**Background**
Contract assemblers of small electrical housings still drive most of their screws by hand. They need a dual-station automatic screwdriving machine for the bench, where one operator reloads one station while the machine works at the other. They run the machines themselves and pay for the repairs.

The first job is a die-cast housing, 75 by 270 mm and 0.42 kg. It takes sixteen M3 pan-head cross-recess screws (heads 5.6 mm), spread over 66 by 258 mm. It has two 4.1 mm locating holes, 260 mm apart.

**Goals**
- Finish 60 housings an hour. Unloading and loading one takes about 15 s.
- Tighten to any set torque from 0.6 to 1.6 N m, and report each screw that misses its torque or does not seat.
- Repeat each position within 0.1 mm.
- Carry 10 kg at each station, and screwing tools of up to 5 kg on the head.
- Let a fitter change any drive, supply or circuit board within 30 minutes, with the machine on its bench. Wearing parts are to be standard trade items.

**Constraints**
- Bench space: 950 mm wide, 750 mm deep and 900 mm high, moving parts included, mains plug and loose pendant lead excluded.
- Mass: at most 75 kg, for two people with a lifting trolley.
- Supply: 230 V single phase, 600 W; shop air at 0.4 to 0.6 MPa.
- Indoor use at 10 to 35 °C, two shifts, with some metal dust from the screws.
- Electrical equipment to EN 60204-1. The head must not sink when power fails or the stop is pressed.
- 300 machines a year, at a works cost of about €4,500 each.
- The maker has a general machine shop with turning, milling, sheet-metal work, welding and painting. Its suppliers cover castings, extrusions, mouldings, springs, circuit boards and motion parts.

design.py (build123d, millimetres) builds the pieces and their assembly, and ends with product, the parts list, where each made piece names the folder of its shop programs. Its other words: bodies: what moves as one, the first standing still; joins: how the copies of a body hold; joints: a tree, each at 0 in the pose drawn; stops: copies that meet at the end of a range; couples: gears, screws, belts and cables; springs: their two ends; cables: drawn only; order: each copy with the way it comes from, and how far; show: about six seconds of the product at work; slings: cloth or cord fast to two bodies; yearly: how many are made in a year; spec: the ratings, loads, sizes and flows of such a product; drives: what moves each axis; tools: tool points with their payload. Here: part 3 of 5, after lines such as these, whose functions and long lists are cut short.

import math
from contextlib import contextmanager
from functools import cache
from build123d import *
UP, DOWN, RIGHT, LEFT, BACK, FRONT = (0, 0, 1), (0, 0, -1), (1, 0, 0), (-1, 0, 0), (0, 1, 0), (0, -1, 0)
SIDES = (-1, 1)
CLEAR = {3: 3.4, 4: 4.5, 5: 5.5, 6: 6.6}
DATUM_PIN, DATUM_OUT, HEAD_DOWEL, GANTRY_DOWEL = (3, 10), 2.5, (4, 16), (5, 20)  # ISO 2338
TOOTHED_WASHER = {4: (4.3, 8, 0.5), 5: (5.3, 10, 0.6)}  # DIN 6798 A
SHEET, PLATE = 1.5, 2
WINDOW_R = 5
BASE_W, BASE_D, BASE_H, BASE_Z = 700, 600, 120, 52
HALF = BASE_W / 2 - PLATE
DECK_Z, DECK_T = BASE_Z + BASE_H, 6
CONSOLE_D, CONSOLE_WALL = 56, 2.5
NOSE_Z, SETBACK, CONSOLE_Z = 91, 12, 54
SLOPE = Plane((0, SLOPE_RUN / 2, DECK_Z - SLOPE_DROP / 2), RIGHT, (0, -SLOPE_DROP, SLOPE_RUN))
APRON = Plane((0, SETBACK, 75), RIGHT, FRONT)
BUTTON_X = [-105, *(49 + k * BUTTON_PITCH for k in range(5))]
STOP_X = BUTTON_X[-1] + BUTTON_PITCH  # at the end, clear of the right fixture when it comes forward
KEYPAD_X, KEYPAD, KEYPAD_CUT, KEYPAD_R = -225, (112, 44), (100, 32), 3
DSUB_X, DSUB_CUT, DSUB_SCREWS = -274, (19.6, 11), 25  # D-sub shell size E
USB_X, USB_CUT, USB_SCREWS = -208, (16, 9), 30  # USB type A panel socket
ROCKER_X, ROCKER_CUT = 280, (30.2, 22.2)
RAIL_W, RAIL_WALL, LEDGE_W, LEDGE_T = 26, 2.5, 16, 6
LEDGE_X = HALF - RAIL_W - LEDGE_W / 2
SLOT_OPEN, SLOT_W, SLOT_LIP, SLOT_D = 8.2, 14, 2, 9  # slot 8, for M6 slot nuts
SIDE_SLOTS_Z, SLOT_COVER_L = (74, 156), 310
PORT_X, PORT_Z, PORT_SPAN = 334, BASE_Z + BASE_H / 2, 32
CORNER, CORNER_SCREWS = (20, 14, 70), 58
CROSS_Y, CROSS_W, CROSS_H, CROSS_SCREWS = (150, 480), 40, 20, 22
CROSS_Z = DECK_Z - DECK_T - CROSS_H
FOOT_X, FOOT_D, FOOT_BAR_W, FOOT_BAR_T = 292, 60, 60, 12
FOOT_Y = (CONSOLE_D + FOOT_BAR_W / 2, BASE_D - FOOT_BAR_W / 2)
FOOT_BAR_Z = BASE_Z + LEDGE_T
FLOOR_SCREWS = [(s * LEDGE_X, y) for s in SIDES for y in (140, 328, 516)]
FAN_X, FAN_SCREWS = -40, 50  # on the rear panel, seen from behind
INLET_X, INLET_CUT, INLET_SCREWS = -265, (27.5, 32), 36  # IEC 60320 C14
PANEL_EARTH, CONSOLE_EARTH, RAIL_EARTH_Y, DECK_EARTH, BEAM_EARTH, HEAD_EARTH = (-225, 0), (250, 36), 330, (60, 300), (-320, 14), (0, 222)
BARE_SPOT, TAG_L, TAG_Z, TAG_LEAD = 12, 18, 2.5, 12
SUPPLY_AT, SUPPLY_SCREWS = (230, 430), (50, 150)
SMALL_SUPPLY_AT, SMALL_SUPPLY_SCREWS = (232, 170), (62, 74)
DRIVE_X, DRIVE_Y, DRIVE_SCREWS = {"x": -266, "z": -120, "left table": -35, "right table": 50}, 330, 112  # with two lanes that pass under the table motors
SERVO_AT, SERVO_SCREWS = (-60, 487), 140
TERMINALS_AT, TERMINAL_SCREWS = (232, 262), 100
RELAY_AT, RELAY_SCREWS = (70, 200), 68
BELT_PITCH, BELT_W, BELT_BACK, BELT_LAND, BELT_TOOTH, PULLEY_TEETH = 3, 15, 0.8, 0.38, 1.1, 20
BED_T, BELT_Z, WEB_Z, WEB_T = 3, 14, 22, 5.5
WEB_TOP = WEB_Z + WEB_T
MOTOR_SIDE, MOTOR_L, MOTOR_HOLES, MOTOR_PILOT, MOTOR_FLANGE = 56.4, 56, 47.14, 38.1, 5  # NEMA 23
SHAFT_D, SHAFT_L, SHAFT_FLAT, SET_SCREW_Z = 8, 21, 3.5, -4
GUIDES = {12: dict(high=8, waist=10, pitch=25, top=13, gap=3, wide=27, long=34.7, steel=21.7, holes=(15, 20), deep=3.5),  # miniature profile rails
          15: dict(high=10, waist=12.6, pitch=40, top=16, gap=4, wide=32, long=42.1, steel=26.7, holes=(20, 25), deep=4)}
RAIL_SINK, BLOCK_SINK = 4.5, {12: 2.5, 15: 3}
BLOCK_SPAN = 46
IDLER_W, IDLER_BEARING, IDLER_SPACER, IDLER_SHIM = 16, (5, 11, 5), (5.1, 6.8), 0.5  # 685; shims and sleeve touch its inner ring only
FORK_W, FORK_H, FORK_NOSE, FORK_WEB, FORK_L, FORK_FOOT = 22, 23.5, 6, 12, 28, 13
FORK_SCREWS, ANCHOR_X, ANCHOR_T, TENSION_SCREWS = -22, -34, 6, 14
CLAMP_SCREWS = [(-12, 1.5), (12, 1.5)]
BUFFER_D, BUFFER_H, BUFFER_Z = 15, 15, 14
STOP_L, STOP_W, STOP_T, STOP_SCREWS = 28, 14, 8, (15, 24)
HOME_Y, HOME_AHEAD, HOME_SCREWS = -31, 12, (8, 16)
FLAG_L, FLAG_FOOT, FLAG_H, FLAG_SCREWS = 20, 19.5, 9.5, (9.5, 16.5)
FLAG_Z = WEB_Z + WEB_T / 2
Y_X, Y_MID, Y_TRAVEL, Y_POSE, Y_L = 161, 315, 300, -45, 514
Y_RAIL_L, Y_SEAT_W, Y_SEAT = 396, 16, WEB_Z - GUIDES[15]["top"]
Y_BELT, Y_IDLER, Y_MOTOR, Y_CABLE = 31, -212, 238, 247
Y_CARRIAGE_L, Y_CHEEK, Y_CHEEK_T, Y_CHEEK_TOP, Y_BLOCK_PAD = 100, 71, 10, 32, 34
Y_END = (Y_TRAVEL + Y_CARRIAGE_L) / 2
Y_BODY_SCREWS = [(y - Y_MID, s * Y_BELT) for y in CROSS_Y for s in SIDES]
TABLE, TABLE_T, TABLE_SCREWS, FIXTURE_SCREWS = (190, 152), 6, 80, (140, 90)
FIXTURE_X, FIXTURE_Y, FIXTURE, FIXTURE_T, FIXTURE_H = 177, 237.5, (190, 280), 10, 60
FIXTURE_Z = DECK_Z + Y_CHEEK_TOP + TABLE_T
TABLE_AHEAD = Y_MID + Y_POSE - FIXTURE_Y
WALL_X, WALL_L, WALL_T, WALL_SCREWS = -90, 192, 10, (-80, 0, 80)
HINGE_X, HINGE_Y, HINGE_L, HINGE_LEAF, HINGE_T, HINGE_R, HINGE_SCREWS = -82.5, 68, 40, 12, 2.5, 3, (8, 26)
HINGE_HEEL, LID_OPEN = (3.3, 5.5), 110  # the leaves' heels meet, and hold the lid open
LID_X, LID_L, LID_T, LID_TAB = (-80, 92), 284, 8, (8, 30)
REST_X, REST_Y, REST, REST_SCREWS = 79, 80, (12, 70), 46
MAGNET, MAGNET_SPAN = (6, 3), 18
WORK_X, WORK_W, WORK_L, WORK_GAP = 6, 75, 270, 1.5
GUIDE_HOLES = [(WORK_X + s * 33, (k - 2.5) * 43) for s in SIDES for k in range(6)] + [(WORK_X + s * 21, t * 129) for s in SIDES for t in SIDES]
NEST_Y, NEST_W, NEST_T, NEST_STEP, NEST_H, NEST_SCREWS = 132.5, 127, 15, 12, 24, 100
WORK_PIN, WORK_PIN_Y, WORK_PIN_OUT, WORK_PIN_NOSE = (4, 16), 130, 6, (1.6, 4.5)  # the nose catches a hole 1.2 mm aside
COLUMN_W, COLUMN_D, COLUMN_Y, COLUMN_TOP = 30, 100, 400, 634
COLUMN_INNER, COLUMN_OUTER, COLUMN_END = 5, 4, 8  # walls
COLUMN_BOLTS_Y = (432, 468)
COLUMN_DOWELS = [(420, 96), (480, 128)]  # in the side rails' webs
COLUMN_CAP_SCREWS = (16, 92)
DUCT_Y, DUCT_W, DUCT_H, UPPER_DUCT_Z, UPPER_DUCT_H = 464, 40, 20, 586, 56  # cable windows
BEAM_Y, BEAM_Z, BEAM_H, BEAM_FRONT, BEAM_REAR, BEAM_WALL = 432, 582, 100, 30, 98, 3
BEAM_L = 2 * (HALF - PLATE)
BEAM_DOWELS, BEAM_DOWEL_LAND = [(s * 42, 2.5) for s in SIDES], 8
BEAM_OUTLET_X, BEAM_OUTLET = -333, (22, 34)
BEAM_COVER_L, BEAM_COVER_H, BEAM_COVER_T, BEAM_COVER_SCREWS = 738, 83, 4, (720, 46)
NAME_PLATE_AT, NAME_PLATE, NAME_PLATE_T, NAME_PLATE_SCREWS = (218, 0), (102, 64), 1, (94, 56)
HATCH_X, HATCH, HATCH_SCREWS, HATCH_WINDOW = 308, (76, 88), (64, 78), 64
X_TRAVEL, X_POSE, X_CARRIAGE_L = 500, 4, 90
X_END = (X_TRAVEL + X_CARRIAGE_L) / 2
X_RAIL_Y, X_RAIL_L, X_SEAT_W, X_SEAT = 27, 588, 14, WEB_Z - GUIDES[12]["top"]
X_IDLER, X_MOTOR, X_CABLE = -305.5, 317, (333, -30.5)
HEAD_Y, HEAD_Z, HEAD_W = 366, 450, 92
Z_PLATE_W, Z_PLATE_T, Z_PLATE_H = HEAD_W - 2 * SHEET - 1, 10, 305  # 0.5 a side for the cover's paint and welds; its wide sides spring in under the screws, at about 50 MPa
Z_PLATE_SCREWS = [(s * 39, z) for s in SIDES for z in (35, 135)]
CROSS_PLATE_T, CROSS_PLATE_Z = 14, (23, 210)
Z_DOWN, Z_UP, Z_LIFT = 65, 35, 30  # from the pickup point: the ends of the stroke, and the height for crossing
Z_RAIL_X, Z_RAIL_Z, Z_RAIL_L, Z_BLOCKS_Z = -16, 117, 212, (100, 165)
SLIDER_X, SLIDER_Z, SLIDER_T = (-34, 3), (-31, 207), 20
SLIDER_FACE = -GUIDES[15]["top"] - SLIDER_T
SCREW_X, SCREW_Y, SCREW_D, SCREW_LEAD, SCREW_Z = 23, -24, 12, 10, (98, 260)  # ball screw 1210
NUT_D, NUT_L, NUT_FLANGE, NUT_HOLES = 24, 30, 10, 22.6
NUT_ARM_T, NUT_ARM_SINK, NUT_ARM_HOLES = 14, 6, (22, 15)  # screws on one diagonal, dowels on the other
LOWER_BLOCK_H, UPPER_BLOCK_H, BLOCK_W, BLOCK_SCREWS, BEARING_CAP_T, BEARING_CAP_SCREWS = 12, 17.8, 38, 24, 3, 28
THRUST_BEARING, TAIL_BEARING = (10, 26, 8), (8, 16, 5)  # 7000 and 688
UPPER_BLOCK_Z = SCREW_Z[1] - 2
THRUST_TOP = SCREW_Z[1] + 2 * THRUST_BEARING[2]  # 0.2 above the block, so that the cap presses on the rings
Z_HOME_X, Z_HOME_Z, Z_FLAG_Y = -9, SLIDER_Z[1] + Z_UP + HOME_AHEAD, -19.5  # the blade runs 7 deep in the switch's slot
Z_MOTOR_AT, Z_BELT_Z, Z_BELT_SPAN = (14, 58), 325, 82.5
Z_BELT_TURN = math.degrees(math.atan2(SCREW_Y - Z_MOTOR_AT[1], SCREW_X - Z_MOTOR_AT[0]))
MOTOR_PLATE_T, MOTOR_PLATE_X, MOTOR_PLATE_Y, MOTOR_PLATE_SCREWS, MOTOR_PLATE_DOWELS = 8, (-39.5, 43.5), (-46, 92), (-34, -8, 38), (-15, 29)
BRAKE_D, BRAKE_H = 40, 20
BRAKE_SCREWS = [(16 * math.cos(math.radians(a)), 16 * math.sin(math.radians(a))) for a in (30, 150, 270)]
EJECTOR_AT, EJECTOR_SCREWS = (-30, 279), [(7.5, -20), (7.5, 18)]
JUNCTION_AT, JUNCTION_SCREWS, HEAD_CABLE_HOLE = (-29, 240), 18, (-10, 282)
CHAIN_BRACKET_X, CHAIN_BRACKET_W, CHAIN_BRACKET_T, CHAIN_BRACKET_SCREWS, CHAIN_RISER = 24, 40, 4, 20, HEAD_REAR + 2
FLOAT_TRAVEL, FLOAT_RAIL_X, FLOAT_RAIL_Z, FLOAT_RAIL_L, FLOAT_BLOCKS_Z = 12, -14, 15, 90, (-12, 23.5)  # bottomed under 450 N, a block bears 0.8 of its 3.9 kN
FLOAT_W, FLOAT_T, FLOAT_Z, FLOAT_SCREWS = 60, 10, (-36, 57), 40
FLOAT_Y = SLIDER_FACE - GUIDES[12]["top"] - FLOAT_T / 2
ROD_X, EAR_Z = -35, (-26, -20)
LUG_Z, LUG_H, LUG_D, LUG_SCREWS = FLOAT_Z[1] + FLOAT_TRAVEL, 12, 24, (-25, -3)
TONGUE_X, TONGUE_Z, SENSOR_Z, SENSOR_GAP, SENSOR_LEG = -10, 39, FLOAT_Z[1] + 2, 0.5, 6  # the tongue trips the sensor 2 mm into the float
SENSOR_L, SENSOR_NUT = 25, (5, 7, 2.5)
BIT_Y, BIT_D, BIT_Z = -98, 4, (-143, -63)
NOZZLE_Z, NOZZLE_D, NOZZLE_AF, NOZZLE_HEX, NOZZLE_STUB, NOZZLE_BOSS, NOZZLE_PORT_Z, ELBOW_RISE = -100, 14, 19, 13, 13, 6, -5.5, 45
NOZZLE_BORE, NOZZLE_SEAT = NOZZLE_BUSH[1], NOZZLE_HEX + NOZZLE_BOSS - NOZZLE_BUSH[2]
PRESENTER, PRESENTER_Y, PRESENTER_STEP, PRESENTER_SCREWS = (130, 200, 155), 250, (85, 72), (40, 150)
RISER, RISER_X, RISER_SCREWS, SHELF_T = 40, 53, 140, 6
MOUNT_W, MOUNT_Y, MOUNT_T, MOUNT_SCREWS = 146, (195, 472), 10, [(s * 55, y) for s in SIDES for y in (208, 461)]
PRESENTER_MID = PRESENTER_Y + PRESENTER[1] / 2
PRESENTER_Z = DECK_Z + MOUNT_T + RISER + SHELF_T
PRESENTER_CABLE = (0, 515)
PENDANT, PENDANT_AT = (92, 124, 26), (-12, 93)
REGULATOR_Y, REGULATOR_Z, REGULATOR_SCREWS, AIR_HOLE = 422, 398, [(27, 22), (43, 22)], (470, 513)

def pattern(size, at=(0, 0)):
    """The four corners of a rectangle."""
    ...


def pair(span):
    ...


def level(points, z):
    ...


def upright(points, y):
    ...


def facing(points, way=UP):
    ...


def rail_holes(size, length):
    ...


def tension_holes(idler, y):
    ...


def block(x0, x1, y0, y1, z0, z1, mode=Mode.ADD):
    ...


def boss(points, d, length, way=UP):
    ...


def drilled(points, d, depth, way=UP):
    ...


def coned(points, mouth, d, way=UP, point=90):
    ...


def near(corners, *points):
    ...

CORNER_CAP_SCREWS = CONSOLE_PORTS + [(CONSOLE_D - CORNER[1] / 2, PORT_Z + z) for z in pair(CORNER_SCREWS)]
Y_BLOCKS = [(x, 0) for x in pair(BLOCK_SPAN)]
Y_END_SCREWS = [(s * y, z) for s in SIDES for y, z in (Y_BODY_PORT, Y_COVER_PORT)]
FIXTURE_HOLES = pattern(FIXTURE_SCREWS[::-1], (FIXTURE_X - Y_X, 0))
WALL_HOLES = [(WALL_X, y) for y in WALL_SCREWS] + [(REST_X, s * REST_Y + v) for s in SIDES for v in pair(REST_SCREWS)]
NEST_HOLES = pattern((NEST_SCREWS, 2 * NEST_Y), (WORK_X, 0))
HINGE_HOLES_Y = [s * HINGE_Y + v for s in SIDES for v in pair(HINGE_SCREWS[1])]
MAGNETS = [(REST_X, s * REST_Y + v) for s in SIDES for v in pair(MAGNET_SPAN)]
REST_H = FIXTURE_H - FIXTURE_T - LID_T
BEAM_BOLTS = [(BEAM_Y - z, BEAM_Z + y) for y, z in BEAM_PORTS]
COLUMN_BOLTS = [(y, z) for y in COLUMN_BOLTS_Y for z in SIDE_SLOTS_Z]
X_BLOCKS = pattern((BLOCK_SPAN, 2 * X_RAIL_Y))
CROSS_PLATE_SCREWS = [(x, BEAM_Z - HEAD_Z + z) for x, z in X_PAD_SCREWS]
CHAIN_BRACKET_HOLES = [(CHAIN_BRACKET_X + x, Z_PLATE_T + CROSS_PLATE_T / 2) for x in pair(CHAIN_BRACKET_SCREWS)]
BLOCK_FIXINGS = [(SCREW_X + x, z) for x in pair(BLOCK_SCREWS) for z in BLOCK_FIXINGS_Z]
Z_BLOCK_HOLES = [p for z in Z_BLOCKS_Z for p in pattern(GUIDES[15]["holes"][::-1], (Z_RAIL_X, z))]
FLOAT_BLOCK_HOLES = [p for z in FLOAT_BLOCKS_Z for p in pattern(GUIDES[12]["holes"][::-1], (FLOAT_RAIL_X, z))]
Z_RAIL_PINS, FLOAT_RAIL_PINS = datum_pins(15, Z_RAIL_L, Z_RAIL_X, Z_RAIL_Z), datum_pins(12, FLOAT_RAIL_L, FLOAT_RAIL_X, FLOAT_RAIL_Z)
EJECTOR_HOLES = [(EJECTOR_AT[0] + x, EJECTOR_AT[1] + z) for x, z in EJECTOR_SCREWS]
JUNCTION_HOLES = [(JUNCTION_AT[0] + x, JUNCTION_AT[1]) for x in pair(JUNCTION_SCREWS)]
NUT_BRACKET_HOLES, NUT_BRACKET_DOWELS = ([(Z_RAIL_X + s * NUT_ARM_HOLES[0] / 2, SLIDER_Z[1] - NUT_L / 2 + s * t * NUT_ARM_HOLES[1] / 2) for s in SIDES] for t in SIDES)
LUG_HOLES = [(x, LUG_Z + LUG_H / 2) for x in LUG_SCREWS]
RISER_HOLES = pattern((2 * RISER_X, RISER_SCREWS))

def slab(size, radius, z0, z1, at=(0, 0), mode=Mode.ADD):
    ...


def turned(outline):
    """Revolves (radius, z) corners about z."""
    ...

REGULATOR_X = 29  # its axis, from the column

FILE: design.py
def make_regulator_bezel():
    with BuildPart() as bezel:
        boss([(47, 0, 2)], 41, 7, RIGHT)
        drilled([(54, 0, 2)], 36, 1.5, RIGHT)
    return bezel.part


# ---- Electrics; panel parts have the panel's front at z = 0
def make_push_button():
    with BuildPart() as button:
        turned([(0, -26), (7, -26), (7, -15), (8, -15), (8, 0), (9, 0), (9, 0.8), (7.5, 2), (6.2, 2), (6.2, 1), (6, 1), (6, 2.3), (0, 2.3)])
        for x in pair(8):
            block(x - 0.3, x + 0.3, -1.4, 1.4, -33, -26)
    return button.part


def make_stop_button():
    with BuildPart() as button:
        turned([(0, -28), (7.5, -28), (7.5, -12), (8, -12), (8, 0), (10, 0), (10, 5), (7, 5), (7, 9), (12, 10), (12.5, 12), (12.5, 19), (10.5, 22), (8, 22), (8, 21.4), (6.5, 21.4), (6.5, 22), (0, 22.5)])
        for x, y in pattern((8, 6)):
            block(x - 0.3, x + 0.3, y - 1.4, y + 1.4, -34, -28)
    return button.part


def make_rocker_frame():
    with BuildPart() as frame:
        slab((32, 25), 1, 0, 2.2)
        slab((ROCKER_CUT[0] - 0.2, ROCKER_CUT[1] - 0.2), 2.2, -17, 0)
        for s in SIDES:  # snap arms
            block(s * 13, s * 14.2, -4, 4, -14, 0, Mode.SUBTRACT)
            block(s * 13, s * 15.1, -4, 4, -CONSOLE_WALL + 0.1, 0, Mode.SUBTRACT)
            block(s * 14.2, s * 15.6, -3.5, 3.5, -CONSOLE_WALL - 1.5, -CONSOLE_WALL)
        for x, y in pattern((10, 11)):
            block(x - 0.4, x + 0.4, y - 3.15, y + 3.15, -26, -17)
    return frame.part


def make_rocker():
    with BuildPart() as rocker:
        with BuildSketch(Plane.XZ):
            Polygon((-11, 2.2), (11, 2.2), (11, 6), (0, 3.6), (-11, 3), align=None)
        extrude(amount=8.5, both=True)
    return rocker.part


def make_keypad():
    with BuildPart() as keypad:
        slab(KEYPAD, 2, 0, 0.8)
        slab((KEYPAD_CUT[0] - 1, KEYPAD_CUT[1] - 1), 3, -14, 0)
    return keypad.part


def make_keypad_keys():
    with BuildPart() as keys:
        with BuildSketch(Plane.XY.offset(0.8)):
            with Locations(*[(x, -8) for x in (-46, -34, -22)]):
                RectangleRounded(8, 8, 2)
            with Locations((2, 12), (2, 0), (16, 6), (30, 6), (44, 12), (44, 0), (14, -11), (32, -11)):
                RectangleRounded(10, 7.5, 2)
        extrude(amount=0.8)
    return keys.part


def make_keypad_display():
    with BuildPart() as display:
        slab((32, 13), 0.5, 0.8, 1.2, (-34, 9))
    return display.part


def make_panel_socket(mouth, screws, depth):
    """Behind the console's wall, on two tapped ears."""
    with BuildPart() as socket:
        slab((screws + 7, mouth[1] + 1.5), 2, -CONSOLE_WALL - 6, -CONSOLE_WALL)
        slab((mouth[0] - 1, mouth[1] - 1), 2, -depth, 0)
        slab((mouth[0] - 3.5, mouth[1] - 4), 1, -8, 0, mode=Mode.SUBTRACT)
        drilled([(x, 0, -CONSOLE_WALL) for x in pair(screws)], 3, 6)
    return socket.part


def make_dsub_plug():
    """Its hood begins at z = 0; two thumb screws go into the jack posts."""
    with BuildPart() as plug:
        slab((34, 16), 3, 0, 20)
        slab((18, 14), 4, 20, 32)
        boss([(0, 0, 32)], 9, 8)
        slab((DSUB_CUT[0] - 4, DSUB_CUT[1] - 4.5), 1, -10, 0)
        boss([(x, 0, 20) for x in pair(DSUB_SCREWS)], 6, 14)
        boss([(x, 0, 0) for x in pair(DSUB_SCREWS)], 3, 3, DOWN)
    return plug.part


def make_pendant():
    width, length, height = PENDANT
    with BuildPart() as pendant:
        slab((width, length), 10, 0, height)
        fillet(pendant.edges().group_by(Axis.Z)[-1] + pendant.edges().group_by(Axis.Z)[0], 5)
        block(-17, 17, -length / 2 - 18, 0, 4, 19)  # its plug
        boss([(0, -length / 2, 11.5)], 11, 34, FRONT)
        boss([(x, -length / 2, 11.5) for x in pair(DSUB_SCREWS)], 6, 30, FRONT)
    return pendant.part


def make_pendant_keys():
    with BuildPart() as keys:
        slab((PENDANT[0] - 12, PENDANT[1] - 14), 4, PENDANT[2], PENDANT[2] + 0.5)
        with BuildSketch(Plane.XY.offset(PENDANT[2] + 0.5)):
            with GridLocations(14.5, 14.5, 5, 7):
                RectangleRounded(11, 9, 1.5)
        extrude(amount=0.6)
    return keys.part


def make_inlet():
    with BuildPart() as inlet:
        slab((44, 36), 4, 0, 3)
        slab((INLET_CUT[0] - 0.5, INLET_CUT[1] - 0.5), 2, -24, 0)
        slab((24, 16), 2, -15, 3, (0, 5), Mode.SUBTRACT)
        for x, y in ((-7, 3), (7, 3), (0, 7)):
            block(x - 1, x + 1, y - 2, y + 2, -32, -2)
        drilled([(x, 0, 3) for x in pair(INLET_SCREWS)], CLEAR[3], 3)
    return inlet.part


def make_fan():
    with BuildPart() as fan:
        for z in (-4, -25):
            slab((60, 60), 4, z, z + 4)
        boss([(0, 0, 0)], 59.5, 25, DOWN)
        drilled([(0, 0, 0)], 57, 25)
        boss([(0, 0, 0)], 31, 23, DOWN)
        with Locations((0, 0, -1.5)), PolarLocations(22, 3):
            Box(14, 3, 3)
        with Locations((0, 0, -14)), PolarLocations(21, 7):
            Box(13, 17, 1, rotation=(50, 0, 0))
        boss(level(pattern((FAN_SCREWS, FAN_SCREWS)), 0), 8, 25, DOWN)
        drilled(level(pattern((FAN_SCREWS, FAN_SCREWS)), 0), 4.3, 25)
    return fan.part


def make_power_supply():
    with BuildPart() as supply:
        block(-57.5, 57.5, -107.5, 107.5, 0, 30)
        block(-57.5, 57.5, -107.5, -90.5, 8, 30, Mode.SUBTRACT)
        block(-43, 43, -105, -92, 8, 22)  # nine screw terminals
        drilled([(9.5 * k, -98.5, 22) for k in range(-4, 5)], 7, 2)
        drilled([(0, 50, 30)], 60, 2)
        drilled(level(pattern(SUPPLY_SCREWS), 0), 4, 6, DOWN)
    return supply.part


def make_small_supply():
    with BuildPart() as supply:
        block(-41, 41, -49.5, 49.5, 0, 30)
        block(-41, 41, 32.5, 49.5, 8, 30, Mode.SUBTRACT)
        block(-24, 24, 34, 47, 8, 22)  # five screw terminals
        drilled([(9.5 * k, 40.5, 22) for k in range(-2, 3)], 7, 2)
        drilled(level(pattern(SMALL_SUPPLY_SCREWS), 0), 3, 4, DOWN)
    return supply.part


STEPPER_DRIVE, SPINDLE_DRIVE, STOP_RELAY = ((75, 100, 34), DRIVE_SCREWS, (-42, 42)), ((100, 130, 45), SERVO_SCREWS, (-57, 57)), ((30, 56, 50), RELAY_SCREWS, (-20, 20))


def make_cased_unit(size, screws, plugs):
    """A drive or relay on a flange with two holes along y; plugs are the terminal rows on top."""
    width, length, height = size
    with BuildPart() as unit:
        block(*pair(width), *pair(screws + 10), 0, 3)
        block(*pair(width), *pair(length), 0, height)
        for y in plugs:
            block(*pair(width - 6), y - 6, y + 6, height, height + 12)
        drilled([(0, y, 3) for y in pair(screws)], CLEAR[4], 3)
    return unit.part


def make_din_rail():
    """EN 60715 top-hat rail, 35 x 7.5."""
    with BuildPart() as rail:
        block(*pair(TERMINAL_SCREWS + 14), -13.5, 13.5, 0, 1)
        for s in SIDES:
            block(*pair(TERMINAL_SCREWS + 14), s * 12.5, s * 13.5, 0, 7.5)
            block(*pair(TERMINAL_SCREWS + 14), s * 12.5, s * 17.5, 6.5, 7.5)
        drilled([(x, 0, 1) for x in pair(TERMINAL_SCREWS)], CLEAR[4], 1)
    return rail.part


def make_terminal_blocks():
    """Twelve in a row; their feet grip the rail's lips."""
    with BuildPart() as row:
        block(-41.75, 41.75, -21, 21, 4.5, 30)
        with Locations((0, 0, 26.5)), GridLocations(7, 1, 12, 1):
            Box(6.5, 42, 38)
        block(-42, 42, -16, 16, 4.5, 7.5, Mode.SUBTRACT)
        block(-42, 42, -17.5, 17.5, 6.5, 7.5, Mode.SUBTRACT)
    return row.part


def make_grommet(hole, bore, length):
    with BuildPart() as bush:
        boss([(0, 0, 0)], hole + 3, 1.5)
        boss([(0, 0, 0)], hole, length, DOWN)
        drilled([(0, 0, 1.5)], bore, length + 1.5)
    return bush.part


def make_edging(size, depth):
    """A rubber strip that lines a cable window."""
    with BuildPart() as strip:
        slab(size, WINDOW_R, -depth, 0)
        slab([v - 2 for v in size], WINDOW_R - 1, -depth, 0, mode=Mode.SUBTRACT)
    return strip.part


def make_junction():
    with BuildPart() as junction:
        block(-13, 13, 0, 12, -7, 7)
        drilled([(x, 12, 0) for x in pair(JUNCTION_SCREWS)], CLEAR[3], 12, BACK)
    return junction.part


def make_earth_tag():
    with BuildPart() as tag:
        boss([(0, 0, 0)], 8, 1)
        block(-2, 2, 0, 9, 0, 1)
        boss([(0, 8, TAG_Z)], 5, TAG_L - 8, BACK)
        drilled([(0, 0, 1)], 4.3, 1)
    return tag.part


# ---- The presenter, from the middle of its lower front edge; and the work
def make_presenter():
    (width, depth, height), (step, low) = PRESENTER, PRESENTER_STEP
    with BuildPart() as casing:
        with BuildSketch(Plane.YZ) as side:
            Polygon((0, 0), (depth, 0), (depth, height), (step + 16, height), (step, height - 10), (step, low + 5), (step - 5, low), (0, low), align=None)
            fillet(near(side.vertices(), (0, low), (depth, height), (step, height - 10)), 4)
        extrude(amount=width / 2, both=True)
        block(-52, 52, step + 24, depth - 14, low - 10, height, Mode.SUBTRACT)  # hopper
        block(-55, 55, step + 21, depth - 11, height - 2, height, Mode.SUBTRACT)
        block(-12, 12, step - 5, step + 24, low, low + 34, Mode.SUBTRACT)  # the rail's way out
        block(-15, 15, 0, 22, low - 27, low, Mode.SUBTRACT)
        block(20, 56, step, step + 1.5, low + 22, low + 56, Mode.SUBTRACT)  # counter window
        drilled([(x, 0, 18) for x in pair(32)], 9, 5, FRONT)
        coned([(x, 0, 18) for x in pair(32)], 14, 9, FRONT)
        for s in SIDES:  # sensor blocks, and screws in the sides
            block(s * 30, s * 44, 5, 31, low, low + 4)
            boss([(s * 37, y, low + 4) for y in (10, 26)], 5.5, 3)
            drilled([(s * 37, y, low + 7) for y in (10, 26)], 2.5, 2)
            boss([(s * width / 2, y, z) for y, z in ((30, low - 9), (62, low - 9), (depth - 10, 12), (depth - 10, height - 14))], 5.5, 1.2, (s, 0, 0))
        boss([(x, 8, low - 27) for x in pair(18)], 4, 1.5)  # screws of the escapement, and of the top cover
        boss([(x, depth - 7, height) for x in pair(width - 14)], 5.5, 1.2)
        drilled(level(pattern(PRESENTER_SCREWS, (0, depth / 2)), 0), 4, 8, DOWN)
    return casing.part


def make_presenter_lid():
    with BuildPart() as lid:
        block(-54.8, 54.8, PRESENTER_STEP[0] + 21.2, PRESENTER[1] - 11.2, PRESENTER[2] - 2, PRESENTER[2])
        drilled([(-15, PRESENTER[1] - 45, PRESENTER[2])], 16, 2)
    return lid.part


def make_presenter_track():
    """Rail, brush and separator disc; the pickup point lies under the bit."""
    (step, low), pickup = PRESENTER_STEP, HEAD_Y + BIT_Y - PRESENTER_Y
    with BuildPart() as track:
        block(-22, 22, 5, 52, low, low + 1.5)
        boss([(0, pickup + 13, low)], 30, 2)
        drilled([(0, pickup, low + 2)], 3.2, 2)
        for s in SIDES:
            block(s * 1.6, s * 3.6, 50, PRESENTER[1] - 14, low, low + 9)
        block(-7, 7, 56, step + 10, low + 9, low + 11)  # holding plate
        boss([(0, y, low + 11) for y in (61, 73)], 6, 4)
        block(-1.6, 1.6, step + 34, step + 70, low + 8, low + 30)  # brush
    return track.part


def make_work():
    with BuildPart() as work:
        slab((WORK_W, WORK_L), 4, 0, REST_H - NEST_H - 1)
        slab((WORK_W, 2 * (NEST_Y - WORK_GAP) - NEST_T), 4, -16, 0)
        slab((WORK_W - 16, 2 * NEST_Y - NEST_T - 8), 4, -14, REST_H - NEST_H - 3, mode=Mode.SUBTRACT)
        drilled([(x - WORK_X, y, REST_H - NEST_H - 1) for x, y in GUIDE_HOLES], 2.5, 8)
        drilled([(0, s * WORK_L / 2, REST_H - NEST_H - 1) for s in SIDES], 4, 3)  # notches for lifting its lid
        drilled([(0, s * WORK_PIN_Y, 0) for s in SIDES], WORK_PIN[0] + 0.1, WORK_PIN_OUT + 1, DOWN)
    return work.part


# ---- Where each copy stands, what it moves with, and the order of assembly
# Set screws, and screws in metal that ride on an axis, go in with medium thread lock.
PLACES, SCREW_SIZES, BODIES, STEPS = {}, {}, {"frame": []}, [[]]
HERE = Location()


class Site:
    """A sub-assembly's frame, and the body that its pieces move with."""

    def __init__(self, frame=HERE, body="frame"):
        self.frame, self.body = frame, body

    def at(self, place=HERE, body=None):
        return Site(self.frame * place, body or self.body)

    def point(self, p=(0, 0, 0)):
        return [round(v, 3) for v in (self.frame * Pos(*p)).position]

    def way(self, v):
        return [round(a - b, 4) for a, b in zip((self.frame * Pos(*v)).position, self.frame.position)]

    def place(self, name, *places):
        """Enters copies of a piece, and gives their names."""
        copies = []
        for place in places or [HERE]:
            PLACES.setdefault(name, []).append(self.frame * place)
            copies.append(f"{name}-{len(PLACES[name])}")
        BODIES.setdefault(self.body, []).extend(copies)
        return copies

    def step(self, copies, way, travel):
        STEPS[-1].append({"put": copies, "from": self.way(way), "travel": travel})
        return copies

    def put(self, name, *places, way=UP, travel=60):
        return self.step(self.place(name, *places), way, travel)

    def unit(self, *names, way=UP, travel=60):
        return self.step([c for name in names for c in self.place(name)], way, travel)

    def screws(self, name, size, points, way=UP, spare=10):
        SCREW_SIZES[name] = size
        return self.put(name, *facing(points, way), way=way, travel=int(size.split("x")[1]) + spare)

    def thread(self, name, place):
        copies = self.place(name, place)
        STEPS[-1].append({"put": copies, "in_place": "threaded"})
        return copies[0]

    @contextmanager
    def group(self, name, way=UP, travel=100):
        """What is put inside is built aside, and then comes in as one."""
        STEPS.append([])
        yield
        steps = STEPS.pop()
        STEPS[-1].append({"group": name, "steps": steps})
        self.step(["@" + name], way, travel)


def spots(points, z=0):
    return [Pos(x, y, z) for x, y in points]


JOINS, JOINTS, STOPS, COUPLES, DRIVES = [], [], [], [], []
ON_CASE, ON_TRAY = {}, {}  # the two ends of each earth wire


def joint(name, kind, on, site, at=(0, 0, 0), axis=UP, **more):
    JOINTS.append({"name": name, "type": kind, "on": on, "moves": site.body, "at": site.point(at), "axis": site.way(axis), **more})


def bearing(name, inner, outer, place, way, travel=30):
    """Its inner ring stands on one site, its outer ring on another."""
    return inner.step(inner.place(name + " inner ring", place) + outer.place(name + " outer ring", place), way, travel)


def stepper(site, name, turn, way):
    return site.step(site.place("Stepper motor", Rot(0, 0, turn)) + site.at(body=name + " rotor").place("Stepper rotor"), way, 70)


def pulley(site):
    wheel = site.put("Pulley", travel=30)[0]
    site.screws("Pulley set screw", "ISO4026 M4x4", [(SHAFT_FLAT + 4, 0, SET_SCREW_Z)], RIGHT)
    return wheel


def guide(site, name, size, length, kind, blocks, body):
    """A rail along x with its screws, and the blocks slid on from the end that kind points to."""
    site.put(name + " rail", travel=40)
    site.screws(f"Rail {size} screw", {12: "ISO4762 M3x8", 15: "ISO4762 M3x10"}[size], [(x, 0, GUIDES[size]["high"] - RAIL_SINK) for x in rail_holes(size, length)])
    return [site.at(body=body).put(f"Guide block {size}", Pos(x, 0, 0), way=kind, travel=length / 2 + 30 - x * kind[0])[0] for x in sorted(blocks, key=lambda x: x * kind[0])]


def home_switch(site):
    site.put("Home switch", travel=40)
    site.screws("Switch screw", "ISO7380 M3x6", [(x, 0, 3) for x in HOME_SCREWS])


def grommet(site, name, at, holder):
    JOINS.append([site.put(name, Pos(*at), travel=30)[0], holder, "press"])


def edging(site, name, holder):
    JOINS.append([site.put(name, travel=30)[0], holder, "glue"])

def dowels(site, name, size, out, points, way, holder):
    """Pressed into a face that looks along way, until they stand out by so much."""
    places = [place * Pos(0, 0, out - size[1]) for place in facing(points, way)]
    JOINS.extend([pin, holder, "press"] for pin in site.put(name, *places, way=way, travel=size[1] + 10))


def bonding_screws(site, name, size, points, way):
    """Toothed washers under their heads bite through paint or anodising."""
    m = int(size.split()[1][1])
    site.put(f"Toothed washer M{m}", *facing(points, way), way=way, travel=35)
    site.screws(name, size, [Vector(p) + Vector(way) * TOOTHED_WASHER[m][2] for p in points], way)


def earth_stud(site, wall=None):
    """A tag on a screw of its own, in a tapped hole or through a thin wall with a nut, over a toothed washer on bare metal. Gives the way its wire leaves."""
    tag = TOOTHED_WASHER[4][2]
    if wall:
        site.screws("Panel earth screw", "ISO7380 M4x10", [(0, 0, -wall)], DOWN)
    site.put("Toothed washer M4", travel=12)
    site.put("Earth tag", Pos(0, 0, tag), travel=12)
    if wall:
        site.put("Nut M4", Pos(0, 0, tag + 1), travel=12)
    else:
        site.screws("Earth stud screw", "ISO7380 M4x6", [(0, 0, tag + 1)])
    return [site.point((0, TAG_L + run, tag + TAG_Z)) for run in (0, TAG_LEAD)]


def flag(site):
    site.put("Flag", way=RIGHT, travel=20)
    site.screws("Flag screw", "ISO7380 M3x6", [(SHEET, y, 0) for y in FLAG_SCREWS], RIGHT)


def belt_axis(bed, name, motor, line, idler_x, motor_x, pose, travel, carriage, length, blocks, size, stops, belt, **joint_words):
    """Pulley, idler, carriage and belt of one axis whose rails and motor are there."""
    on_motor, on_idler = bed.at(Pos(motor_x, line, BELT_Z), name + " rotor"), bed.at(Pos(idler_x, line, BELT_Z))
    wheel, idler = pulley(on_motor), on_idler.at(body=name + " idler")
    with bed.group(name + " tensioner"):
        fork = bed.put("Idler fork", Pos(idler_x, line, BED_T))[0]
        with bed.group(name + " idler", RIGHT, 30):
            idler_wheel, seat_z = idler.put("Idler wheel")[0], IDLER_W / 2 - IDLER_BEARING[2]
            rings = [bearing("Idler bearing", on_idler, idler, Pos(0, 0, -IDLER_W / 2), DOWN)]
            on_idler.put("Idler sleeve", Pos(0, 0, -seat_z), travel=30)
            rings += [bearing("Idler bearing", on_idler, idler, Pos(0, 0, seat_z), UP)]
        on_idler.put("Idler shim", Pos(0, 0, IDLER_W / 2), Pos(0, 0, -IDLER_W / 2 - IDLER_SHIM), way=RIGHT, travel=30)
        pin = bed.put("Idler pin", Pos(idler_x, line, BED_T), way=DOWN, travel=30)[0]
    JOINS.extend([[pin, fork, "press"], *([outer, idler_wheel, "press"] for _, outer in rings)])
    bed.put("Tension anchor", Pos(idler_x + ANCHOR_X, line, BED_T), travel=40)
    bed.screws("Tensioner screw", "ISO4762 M3x20", level(tension_holes(idler_x, line), BED_T + FORK_FOOT))
    # Set by spanner to 65 N a strand: at the rated 60 N neither strand goes slack, wherever the carriage stands; the motor's shaft bears 130 N at 65 MPa
    bed.screws("Draw screw", "ISO4017 M4x20", [(idler_x + ANCHOR_X - ANCHOR_T / 2, line, BED_T + FORK_FOOT / 2)], LEFT)
    moving, sink = bed.at(Pos(pose, 0, 0), name), WEB_TOP - BLOCK_SINK[size]
    clamp = moving.put("Belt clamp", Pos(0, line, 0), travel=40)[0]  # the belt is laid into it from above; without its two screws it slides out from under the carriage
    band = bed.thread(belt, Pos(idler_x, line, BELT_Z))
    with bed.group(name + " carriage"):
        saddle = moving.put(carriage)[0]
        flag(moving.at(Pos(length / 2, HOME_Y, FLAG_Z)))
    moving.screws("Carriage screw", "ISO4762 M3x6", [p for at in blocks for p in level(pattern(GUIDES[size]["holes"], at), sink)])
    moving.screws("Belt clamp screw", "ISO4762 M3x8", [(x, line + y, sink) for x, y in CLAMP_SCREWS])
    ends = [-travel / 2 - pose, travel / 2 - pose]
    joint(name, "slide", "frame", moving, (0, 0, WEB_Z), RIGHT, range=ends, **joint_words)
    joint(name + " rotor", "hinge", "frame", on_motor)
    joint(name + " idler", "hinge", "frame", idler)
    stop_y, stop_z, stop_screw = stops
    for s, end in zip(SIDES, ends):
        stop = bed.at(Pos(s * ((travel + length) / 2 + BUFFER_H), stop_y, stop_z) * Rot(0, 0, 90 - 90 * s))
        with stop.group(f"{name} stop at {end:g}", travel=40):
            stop.put("Stop block")
            STOPS.append({"joint": name, "at": end, "between": [saddle, stop.put("Buffer", *facing([(0, 0, BUFFER_Z)], LEFT), way=LEFT, travel=20)[0]]})
        stop.screws(*stop_screw, [(x, 0, STOP_T) for x in STOP_SCREWS])
    COUPLES.append({"follows": name + " rotor", "drive": name, "ratio": -360 / (PULLEY_TEETH * BELT_PITCH), "between": [wheel, clamp], "belt": band})
    COUPLES.append({"follows": name + " idler", "drive": name + " rotor", "between": [idler_wheel, wheel], "belt": band})
    DRIVES.append({"joint": name, "by": motor, "rated": 60, "peak": 125, "speed": 600, "brake": False})  # 1.2 N m at rest and about half that at speed, on a pitch radius of 9.55
    return moving


base = Site()

# Base frame
base.put("Left side rail", Pos(-HALF, CONSOLE_D, BASE_Z))
base.put("Foot bar", *[Pos(0, y, FOOT_BAR_Z) for y in FOOT_Y], way=RIGHT)
base.put("Right side rail", Pos(HALF, CONSOLE_D, BASE_Z), way=RIGHT)
base.screws("Foot bar screw", "ISO10642 M5x16", [p for y in FOOT_Y for p in level(pattern((2 * LEDGE_X, CROSS_SCREWS), (0, y)), BASE_Z)], DOWN)
WINDOWS = {s: base.at(Plane((s * HALF, DUCT_Y, 0), (0, -s, 0), (-s, 0, 0)).location) for s in SIDES}  # between side rail and column; z inward
for s, side in zip(SIDES, ("Left", "Right")):
    side_rail = side + " side rail-1"
    ON_CASE[side.lower() + " rail"] = earth_stud(base.at(Pos(s * LEDGE_X, RAIL_EARTH_Y, CROSS_Z)))
    edging(WINDOWS[s].at(Pos(0, PORT_Z, RAIL_W)), "Rail edging", side_rail)
    dowels(base, "Gantry dowel", GANTRY_DOWEL, COLUMN_INNER, [(s * HALF, y, z) for y, z in COLUMN_DOWELS], (s, 0, 0), side_rail)
    JOINS += [[strip, side_rail, "snap"] for strip in base.put("Slot cover", *[Pos(s * HALF, CONSOLE_D, z) * Rot(0, 90 * s, 0) for z in SIDE_SLOTS_Z], way=(s, 0, 0), travel=15)]
base.put("Cross member", *[Pos(0, y, CROSS_Z) for y in CROSS_Y])
base.screws("Cross member screw", "ISO4762 M5x20", [p for y in CROSS_Y for p in level(pattern((2 * LEDGE_X, CROSS_SCREWS), (0, y)), CROSS_Z + CROSS_H - 5.4)])

# Console
base.put("Corner block", *[Pos(s * HALF, CONSOLE_D, PORT_Z) * Rot(0, 90 + 90 * s, 0) for s in SIDES], way=FRONT)
base.screws("Corner block screw", "ISO4762 M5x25", upright(pattern((2 * PORT_X, PORT_SPAN), (0, PORT_Z)), CONSOLE_D - CORNER[1]), FRONT)
slope, apron = base.at(SLOPE.location), base.at(APRON.location)
with base.group("console", FRONT):
    base.put("Console")
    ON_CASE["console"] = earth_stud(base.at(Pos(*CONSOLE_EARTH, CONSOLE_Z + CONSOLE_WALL) * Rot(0, 0, 90)), CONSOLE_WALL)
    slope.put("Push button", *[Pos(x, 0) for x in BUTTON_X])
    slope.put("Stop button", Pos(STOP_X, 0))
    slope.put("Panel nut", *[Pos(x, 0, -CONSOLE_WALL - 3) for x in (*BUTTON_X, STOP_X)], way=DOWN, travel=34)
    slope.at(Pos(KEYPAD_X, 0)).unit("Keypad", "Keypad keys", "Keypad display")
    apron.at(Pos(ROCKER_X, 0)).unit("Power switch", "Power switch rocker")
    apron.put("Pendant socket", Pos(DSUB_X, 0), way=DOWN)
    apron.put("Jack post", *[Pos(DSUB_X + x, 0) for x in pair(DSUB_SCREWS)], travel=20)
    apron.put("USB socket", Pos(USB_X, 0), way=DOWN)
    apron.screws("USB screw", "ISO7380 M3x6", [(USB_X + x, 0, 0) for x in pair(USB_SCREWS)])
for s in SIDES:
    base.put("Corner cap", Plane.YZ.offset(s * (HALF + PLATE / 2) - PLATE / 2).location, way=(s, 0, 0))
    base.screws("Corner cap screw", "ISO7380 M3x8", [(s * BASE_W / 2, y, z) for y, z in CORNER_CAP_SCREWS], (s, 0, 0))
JOINS += [["Keypad-1", "Console-1", "glue"], ["Power switch-1", "Console-1", "snap"]]

# Slot nuts for the columns; feet and floor
for s in SIDES:
    for y in COLUMN_BOLTS_Y:
        base.put("Slot nut", *[Pos(s * (HALF - SLOT_LIP), y, z) * Rot(0, 90 * s, 0) for z in SIDE_SLOTS_Z], way=BACK, travel=BASE_D + 20 - y)
for s in SIDES:
    for y in FOOT_Y:
        base.at(Pos(s * FOOT_X, y)).unit("Foot pad", "Foot stud", way=DOWN)
base.put("Floor", Pos(0, 0, BASE_Z - SHEET), way=DOWN)
bonding_screws(base, "Floor screw", "ISO7380 M4x8", level(FLOOR_SCREWS, BASE_Z - SHEET), DOWN)

# Deck, Y modules and fixtures
Y_BEDS = {name: base.at(Plane((s * Y_X, Y_MID, DECK_Z), BACK, UP).location) for name, s in (("left table", -1), ("right table", 1))}
y_motors = {}
with base.group("deck"):
    base.put("Deck", Pos(0, 0, DECK_Z - DECK_T))
    base.put("Cable gland", Pos(*PRESENTER_CABLE, DECK_Z), travel=30)
    ON_CASE["deck"] = earth_stud(base.at(Pos(*DECK_EARTH, DECK_Z - DECK_T) * Rot(180, 0, -90)))
    for name, bed in Y_BEDS.items():
        y_motors[name] = stepper(bed.at(Pos(Y_MOTOR, Y_BELT, -DECK_T)), name, -90, DOWN)
        bed.screws("Motor screw", "ISO4762 M4x10", level(pattern((MOTOR_HOLES, MOTOR_HOLES), (Y_MOTOR, Y_BELT)), -DECK_T - MOTOR_FLANGE), DOWN)
for (name, bed), s in zip(Y_BEDS.items(), SIDES):
    grommet(bed, "Grommet", (Y_CABLE, HOME_Y, BED_T), bed.put("Y body")[0])
    bed.screws("Y body screw", "ISO10642 M4x20", level(Y_BODY_SCREWS, BED_T))
    guide(bed.at(Pos(0, 0, Y_SEAT)), "Y", 15, Y_RAIL_L, RIGHT, [Y_POSE + x for x, _ in Y_BLOCKS], name)
    moving = belt_axis(bed, name, y_motors[name], Y_BELT, Y_IDLER, Y_MOTOR, Y_POSE, Y_TRAVEL, "Y carriage", Y_CARRIAGE_L, Y_BLOCKS, 15, (0, Y_SEAT, ("Y stop screw", "ISO4762 M4x20")), "Y belt")
    home_switch(bed.at(Pos(Y_END + HOME_AHEAD, HOME_Y, BED_T)))
    bed.put("Y cover")
    for t in SIDES:
        bed.put("Y end plate", Plane.YZ.offset(t * (Y_L + PLATE) / 2 - PLATE / 2).location, way=(t, 0, 0))
        bed.screws("End plate screw", "ISO7380 M3x8", [(t * (Y_L / 2 + PLATE), y, z) for y, z in Y_END_SCREWS], (t, 0, 0))
    moving.put("Table", Pos(-TABLE_AHEAD, 0, Y_CHEEK_TOP))
    moving.screws("Table screw", "ISO10642 M4x16", level(pattern((TABLE_SCREWS, 2 * Y_CHEEK)), Y_CHEEK_TOP + TABLE_T))
    fixture = base.at(Pos(s * FIXTURE_X, FIXTURE_Y, FIXTURE_Z) * Rot(0, 0, 90 + 90 * s), name)
    with fixture.group(name + " fixture"):
        fixture.put("Fixture base")
        fixture.put("Hinge wall", Pos(WALL_X, 0, FIXTURE_T))
        rests = fixture.put("Lid rest", *[Pos(REST_X, t * REST_Y, FIXTURE_T) for t in SIDES])
        fixture.screws("Wall screw", "ISO4762 M4x16", level(WALL_HOLES, 4.4), DOWN)
        JOINS += [[magnet, rests[k // 2], "glue"] for k, magnet in enumerate(fixture.put("Magnet", *spots(MAGNETS, FIXTURE_T + REST_H - MAGNET[1])))]
        nests = fixture.put("Nest", *[Pos(WORK_X, t * NEST_Y, FIXTURE_T) * Rot(0, 0, 90 - 90 * t) for t in SIDES])
        pins = fixture.put("Work pin", *[Pos(WORK_X, t * WORK_PIN_Y, FIXTURE_T + NEST_H + WORK_PIN_OUT - WORK_PIN[1]) for t in SIDES])
        JOINS += [[pin, nest, "glue"] for pin, nest in zip(pins, nests)]
        fixture.screws("Nest screw", "ISO4762 M4x20", level(NEST_HOLES, FIXTURE_T + NEST_STEP))
    fixture.screws("Fixture screw", "ISO10642 M4x16", level(FIXTURE_HOLES, FIXTURE_T))
    work = fixture.put("Work", Pos(WORK_X, 0, FIXTURE_T + NEST_H))[0]
    JOINS += [[work, nest, "rests"] for nest in nests]
    lid = fixture.at(body=name.replace("table", "lid"))
    leaf = lid.put("Lid", Pos(0, 0, FIXTURE_H - LID_T / 2) * Rot(90 + 90 * s, 0, 0))[0]
    lid.screws("Keeper screw", "ISO4026 M4x6", level(MAGNETS, FIXTURE_H - 1.8))
    for t in SIDES:
        pin = Pos(HINGE_X, t * HINGE_Y, FIXTURE_H + HINGE_R)
        hinge = fixture.step(fixture.place("Hinge fixed leaf", pin) + lid.place("Hinge lid leaf", pin), UP, 30)
    for site, t in ((fixture, -1), (lid, 1)):
        site.screws("Hinge screw", "ISO7380 M3x10", [(HINGE_X + t * HINGE_SCREWS[0], y, FIXTURE_H + HINGE_T) for y in HINGE_HOLES_Y])
    joint(lid.body, "hinge", name, lid, (HINGE_X, HINGE_Y, FIXTURE_H + HINGE_R), FRONT, range=[0, LID_OPEN], holds_by="hand")  # shut, its weight and four magnets hold it
    STOPS += [{"joint": lid.body, "at": 0, "between": [leaf, rests[0]]}, {"joint": lid.body, "at": LID_OPEN, "between": hinge[::-1]}]

# Presenter
mount = base.at(Pos(0, PRESENTER_MID, DECK_Z))
with base.group("presenter", travel=220):
    mount.put("Riser", *[Pos(s * RISER_X, 0, MOUNT_T + RISER / 2) for s in SIDES])
    for t in SIDES:
        mount.put("Slot nut", *[Pos(s * RISER_X, t * RISER_SCREWS / 2, MOUNT_T + RISER / 2) * Rot(0, turn, 0) * Pos(0, 0, RISER / 2 - SLOT_LIP) for s in SIDES for turn in (0, 180)], way=(0, t, 0))
    mount.put("Presenter shelf", Pos(0, 0, MOUNT_T + RISER))
    mount.screws("Shelf screw", "ISO10642 M6x14", level(RISER_HOLES, MOUNT_T + RISER + SHELF_T))
    base.at(Pos(0, PRESENTER_Y, PRESENTER_Z)).unit("Presenter", "Presenter lid", "Presenter track")
    mount.screws("Presenter screw", "ISO7380 M4x12", level(pattern(PRESENTER_SCREWS), MOUNT_T + RISER), DOWN)
    mount.put("Presenter base", way=DOWN)
    mount.screws("Riser screw", "ISO10642 M6x18", level(RISER_HOLES, 0), DOWN)
base.screws("Presenter base screw", "ISO4762 M5x10", level(MOUNT_SCREWS, DECK_Z + MOUNT_T - 5))


# Gantry: the left column on its dowels, the beam against it, then the right column on the dowels of both
def raise_column(s, name):
    with base.group(name.lower(), (s, 0, 0), 60):
        post = base.put(name, Pos(s * HALF, COLUMN_Y, BASE_Z))[0]
        edging(WINDOWS[s].at(Pos(0, PORT_Z)), "Lower edging", post)
        if s < 0:
            edging(WINDOWS[s].at(Pos(0, UPPER_DUCT_Z)), "Upper edging", post)
        else:
            grommet(base.at(Plane((HALF + COLUMN_W, *AIR_HOLE), BACK, RIGHT).location), "Air grommet", (0, 0, 0), post)
    base.screws("Column bolt", "ISO4762 M6x12", [(s * (HALF + COLUMN_INNER), y, z) for y, z in COLUMN_BOLTS], (s, 0, 0))


def bolt_beam(s):
    bonding_screws(base, "Beam bolt", "ISO4762 M5x20", [(s * (HALF + COLUMN_INNER), y, z) for y, z in BEAM_BOLTS], (s, 0, 0))


raise_column(-1, "Left column")
beam = base.at(Plane((0, BEAM_Y, BEAM_Z), RIGHT, FRONT).location)
with base.group("beam", RIGHT, 60):
    beam.put("Beam")
    ON_CASE["beam"] = earth_stud(beam.at(Pos(*BEAM_EARTH, BEAM_WALL - BEAM_REAR) * Rot(0, 0, -90)), BEAM_WALL)
    edging(base.at(Pos(BEAM_OUTLET_X, DUCT_Y, BEAM_Z + BEAM_H / 2)), "Beam edging", "Beam-1")
    grommet(beam, "Small grommet", (*X_CABLE, X_SEAT), "Beam-1")
    x_motor = stepper(beam.at(Pos(X_MOTOR, 0, -BED_T)), "x", -90, DOWN)
    beam.screws("Motor screw", "ISO4762 M4x10", level(pattern((MOTOR_HOLES, MOTOR_HOLES), (X_MOTOR, 0)), -BED_T - MOTOR_FLANGE), DOWN)
    for y in pair(2 * X_RAIL_Y):
        guide(beam.at(Pos(0, y, X_SEAT)), "X", 12, X_RAIL_L, RIGHT, [X_POSE + x for x in pair(BLOCK_SPAN)], "x")
    moving = belt_axis(beam, "x", x_motor, 0, X_IDLER, X_MOTOR, X_POSE, X_TRAVEL, "X carriage", X_CARRIAGE_L, X_BLOCKS, 12, (X_RAIL_Y, X_SEAT, ("X stop screw", "ISO4762 M4x16")), "X belt", after={"z": Z_LIFT})  # the nozzle crosses the presenter lifted
    home_switch(beam.at(Pos(X_END + HOME_AHEAD, HOME_Y, X_SEAT)))
    beam.put("Motor hatch", Pos(HATCH_X, 0, -BEAM_REAR - PLATE), way=DOWN)
    beam.screws("Hatch screw", "ISO7380 M3x6", level(pattern(HATCH_SCREWS, (HATCH_X, 0)), -BEAM_REAR - PLATE), DOWN)
    for s in SIDES:
        dowels(beam, "Gantry dowel", GANTRY_DOWEL, PLATE + COLUMN_INNER, [(s * BEAM_L / 2, y, z) for y, z in BEAM_DOWELS], (s, 0, 0), "Beam-1")
        beam.put("Beam end plate", Plane.YZ.offset(s * (BEAM_L + PLATE) / 2 - PLATE / 2).location, way=(s, 0, 0), travel=20)
bolt_beam(-1)
raise_column(1, "Right column")
bolt_beam(1)
for s in SIDES:
    top = base.at(Pos(s * (HALF + COLUMN_W / 2), COLUMN_Y + COLUMN_D / 2, COLUMN_TOP))
    top.put("Column cap")
    top.screws("Column cap screw", "ISO7380 M3x8", level(pattern(COLUMN_CAP_SCREWS), PLATE))
cover = beam.at(Pos(0, 0, BEAM_Y - COLUMN_Y))
cover.put("Beam cover")
cover.screws("Beam cover screw", "ISO7380 M4x10", level(pattern(BEAM_COVER_SCREWS), BEAM_COVER_T))
cover.put("Name plate", Pos(*NAME_PLATE_AT, BEAM_COVER_T))
cover.screws("Name plate screw", "ISO7380 M3x6", level(pattern(NAME_PLATE_SCREWS, NAME_PLATE_AT), BEAM_COVER_T + NAME_PLATE_T))
regulator = base.at(Pos(HALF + COLUMN_W + REGULATOR_X, REGULATOR_Y, REGULATOR_Z))
regulator.unit(*("Regulator " + part for part in ("body", "bonnet", "bowl", "element", "gauge", "bezel")), way=RIGHT)
regulator.screws("Regulator screw", "ISO7380 M4x6", [(2 - REGULATOR_X, y, z) for y, z in REGULATOR_SCREWS], RIGHT)

# Head
head = base.at(Pos(X_POSE, HEAD_Y, HEAD_Z), "x")
slider, floating = head.at(body="z"), head.at(body="float")
ON_PLATE = Plane((0, 0, 0), UP, FRONT).location  # x up, z out of the Z plate
axis = head.at(Pos(SCREW_X, SCREW_Y, 0))
turning = axis.at(Rot(0, 0, Z_BELT_TURN + 180 / PULLEY_TEETH), "ball screw")
head.put("Cross plate", way=FRONT)
head.screws("Cross plate screw", "ISO4762 M4x20", upright(CROSS_PLATE_SCREWS, Z_PLATE_T + 4.4), FRONT)
head.put("Chain bracket", travel=80)
head.screws("Chain bracket screw", "ISO7380 M4x10", level(CHAIN_BRACKET_HOLES, CROSS_PLATE_Z[1] + CHAIN_BRACKET_T))
with head.group("Z module", FRONT, 160):
    head.put("Z plate")
    ON_CASE["head"] = earth_stud(head.at(Plane((HEAD_EARTH[0], Z_PLATE_T, HEAD_EARTH[1]), DOWN, BACK).location))
    dowels(head, "Datum pin", DATUM_PIN, DATUM_OUT, upright(Z_RAIL_PINS, 0), FRONT, "Z plate-1")
    guide(head.at(Pos(Z_RAIL_X, 0, Z_RAIL_Z) * ON_PLATE), "Z", 15, Z_RAIL_L, LEFT, [z - Z_RAIL_Z for z in Z_BLOCKS_Z], "z")
    with slider.group("slider", FRONT, 60):
        slider.put("Z slider")
        dowels(slider, "Datum pin", DATUM_PIN, DATUM_OUT, upright(FLOAT_RAIL_PINS, SLIDER_FACE), FRONT, "Z slider-1")
        dowels(slider, "Head dowel", HEAD_DOWEL, HEAD_DOWEL[1] / 2, upright(NUT_BRACKET_DOWELS, SLIDER_FACE), FRONT, "Z slider-1")
        flag(slider.at(Pos(Z_HOME_X, Z_FLAG_Y, SLIDER_Z[1]) * ON_PLATE))
    slider.screws("Slider screw", "ISO4762 M3x20", upright(Z_BLOCK_HOLES, SLIDER_FACE + 3.5), FRONT)
    with head.group("ball screw set", FRONT):
        axis.put("Upper bearing block", Pos(0, 0, UPPER_BLOCK_Z))
        thrust = [bearing("Thrust bearing", turning, axis, Pos(0, 0, SCREW_Z[1] + z), UP) for z in (0, 8)]
        axis.put("Bearing cap", Pos(0, 0, THRUST_TOP))
        axis.screws("Bearing cap screw", "ISO4762 M3x8", level(pattern((BEARING_CAP_SCREWS, BEARING_CAP_SCREWS)), THRUST_TOP + BEARING_CAP_T))
        nut = axis.at(Pos(0, 0, SLIDER_Z[1]), "z")
        with axis.group("ball screw", DOWN, 90):
            axis.step(turning.place("Ball screw") + nut.place("Ball nut"), UP, 60)
            nut.put("Upper buffer", Pos(0, 0, NUT_FLANGE), travel=140)
        turning.put("Bearing lock nut", Pos(0, 0, THRUST_TOP))
        nut.put("Nut bracket", way=DOWN, travel=120)
        nut.screws("Ball nut screw", "ISO4762 M4x20", level(pattern((NUT_HOLES, NUT_HOLES)), NUT_FLANGE))
        tail = bearing("Tail bearing", turning, axis, Pos(0, 0, SCREW_Z[0] - TAIL_BEARING[2]), DOWN)
        with axis.group("tail", DOWN, 40):
            axis.put("Lower bearing block", Pos(0, 0, SCREW_Z[0]))
            axis.put("Lower buffer", Pos(0, 0, SCREW_Z[0]))
    head.screws("Bearing block screw", "ISO10642 M4x16", upright(BLOCK_FIXINGS, Z_PLATE_T), BACK)
    slider.screws("Nut bracket screw", "ISO4762 M4x16", upright(NUT_BRACKET_HOLES, SLIDER_FACE - NUT_ARM_T + NUT_ARM_SINK), FRONT)
    home_switch(head.at(Pos(Z_HOME_X, 0, Z_HOME_Z) * ON_PLATE))
    turning.put("Brake hub", Pos(0, 0, Z_PLATE_H))
    turning.screws("Brake set screw", "ISO4026 M4x4", [(SHAFT_FLAT + 4, 0, Z_PLATE_H - BRAKE_H / 2)], RIGHT)
    head.put("Ejector", Pos(EJECTOR_AT[0], Z_PLATE_T, EJECTOR_AT[1]), way=BACK)
    head.screws("Ejector screw", "ISO4762 M3x20", upright(EJECTOR_HOLES, Z_PLATE_T + 16), BACK)
    head.put("Head junction", Pos(JUNCTION_AT[0], Z_PLATE_T, JUNCTION_AT[1]), way=BACK)
    head.screws("Junction screw", "ISO4762 M3x20", upright(JUNCTION_HOLES, Z_PLATE_T + 12), BACK)
    z_top, z_holes = Z_PLATE_H + MOTOR_PLATE_T, pattern((MOTOR_HOLES, MOTOR_HOLES), Z_MOTOR_AT)
    dowels(head, "Head dowel", HEAD_DOWEL, MOTOR_PLATE_T - 1, [(x, Z_PLATE_T / 2, Z_PLATE_H) for x in MOTOR_PLATE_DOWELS], UP, "Z plate-1")
    with head.group("Z motor set"):
        head.put("Motor plate", Pos(0, 0, Z_PLATE_H))
        axis.put("Brake", Pos(0, 0, Z_PLATE_H), way=DOWN)
        axis.screws("Brake screw", "ISO10642 M3x12", level(BRAKE_SCREWS, z_top))
        z_motor = stepper(head.at(Pos(*Z_MOTOR_AT, Z_PLATE_H) * Rot(0, 0, Z_BELT_TURN)), "z", -90 - Z_BELT_TURN, DOWN)
        head.screws("Z motor screw", "ISO4762 M4x20", level(z_holes, z_top))
        head.put("Nut M4", *spots(z_holes, Z_PLATE_H - MOTOR_FLANGE - 3.2), way=DOWN)
    head.screws("Motor plate screw", "ISO4762 M4x16", [(x, Z_PLATE_T / 2, z_top) for x in MOTOR_PLATE_SCREWS])
    z_rotor = head.at(Pos(*Z_MOTOR_AT, Z_BELT_Z) * Rot(0, 0, Z_BELT_TURN), "z rotor")
    z_pulleys = [pulley(z_rotor), pulley(turning.at(Pos(0, 0, Z_BELT_Z)))]
    z_belt = head.thread("Z belt", Pos(*Z_MOTOR_AT, Z_BELT_Z) * Rot(0, 0, Z_BELT_TURN))
head.screws("Z plate screw", "ISO4762 M4x16", upright(Z_PLATE_SCREWS, 4.4), FRONT)
JOINS += [[inner, "Ball screw-1", "press"] for inner, _ in (*thrust, tail)]  # the tail bearing floats in its block
JOINS += [["Upper buffer-1", "Ball nut-1", "glue"], ["Lower buffer-1", "Lower bearing block-1", "glue"]]
joint("z", "slide", "x", slider, (Z_RAIL_X, -GUIDES[15]["top"], Z_RAIL_Z), range=[-Z_DOWN, Z_UP], after={"x": 150, "right table": Y_TRAVEL / 2 - Y_POSE})  # the whole stroke is free with the table run back; over presenter and fixtures the program limits it
joint("ball screw", "hinge", "x", turning, (0, 0, SCREW_Z[1]))
joint("z rotor", "hinge", "x", z_rotor)
STOPS += [{"joint": "z", "at": Z_UP, "between": ["Upper buffer-1", "Upper bearing block-1"]}, {"joint": "z", "at": -Z_DOWN, "between": ["Ball nut-1", "Lower buffer-1"]}]
COUPLES += [{"follows": "ball screw", "drive": "z", "ratio": -360 / SCREW_LEAD, "between": ["Ball screw-1", "Ball nut-1"], "unit": True},
            {"follows": "z rotor", "drive": "ball screw", "between": z_pulleys, "belt": z_belt}]
DRIVES.append({"joint": "z", "by": z_motor, "rated": 220, "peak": 450, "speed": 300, "brake": True})  # 0.4 and 0.8 N m on a lead of 10; on 48 V the motor still gives 0.4 N m at 1800 rpm, which is 75 W of its drive's 134

# Float, driver and nozzle
guide(slider.at(Pos(FLOAT_RAIL_X, SLIDER_FACE, FLOAT_RAIL_Z) * ON_PLATE), "Float", 12, FLOAT_RAIL_L, LEFT, [z - FLOAT_RAIL_Z for z in FLOAT_BLOCKS_Z], "float")
sensor = slider.at(Plane((0, FLOAT_Y, SENSOR_Z), BACK, RIGHT).location)
with slider.group("spring lug", FRONT, 60):
    slider.put("Spring lug", Pos(0, 0, LUG_Z))
    sensor.put("Seating sensor", Pos(0, 0, TONGUE_X + SENSOR_GAP), travel=30)
    sensor.put("Sensor nut", Pos(0, 0, SLIDER_X[1]), travel=20)
    sensor.put("Sensor nut", Pos(0, 0, SLIDER_X[1] - SENSOR_LEG - SENSOR_NUT[2]), way=DOWN, travel=10)
slider.screws("Lug screw", "ISO4762 M4x30", upright(LUG_HOLES, SLIDER_FACE - LUG_D + 4.4), FRONT)
floating.put("Float plate", Pos(0, FLOAT_Y, 0), way=FRONT)
floating.screws("Float plate screw", "ISO4762 M3x10", upright(FLOAT_BLOCK_HOLES, FLOAT_Y - FLOAT_T / 2 + 3), FRONT)
slider.put("Float spring", Pos(ROD_X, FLOAT_Y, EAR_Z[1]), way=FRONT)
slider.screws("Float stop screw", "ISO4762 M5x110", [(ROD_X, FLOAT_Y, EAR_Z[0])], DOWN, spare=2)
slider.put("Float lock nut", Pos(ROD_X, FLOAT_Y, LUG_Z + LUG_H), travel=12)
driver = floating.at(Pos(0, BIT_Y, FLOAT_Z[0]))
spindle, nozzle = driver.at(body="spindle"), floating.at(Pos(0, BIT_Y, NOZZLE_Z))
tip = nozzle.at(Pos(0, 0, -NOZZLE_SEAT), "nozzle tip")
rise_of_tube = Vector(0, -math.cos(math.radians(ELBOW_RISE)), math.sin(math.radians(ELBOW_RISE)))
elbows = [nozzle.at(Plane((s * NOZZLE_AF / 2, 0, NOZZLE_PORT_Z), rise_of_tube, (s, 0, 0)).location) for s in SIDES]
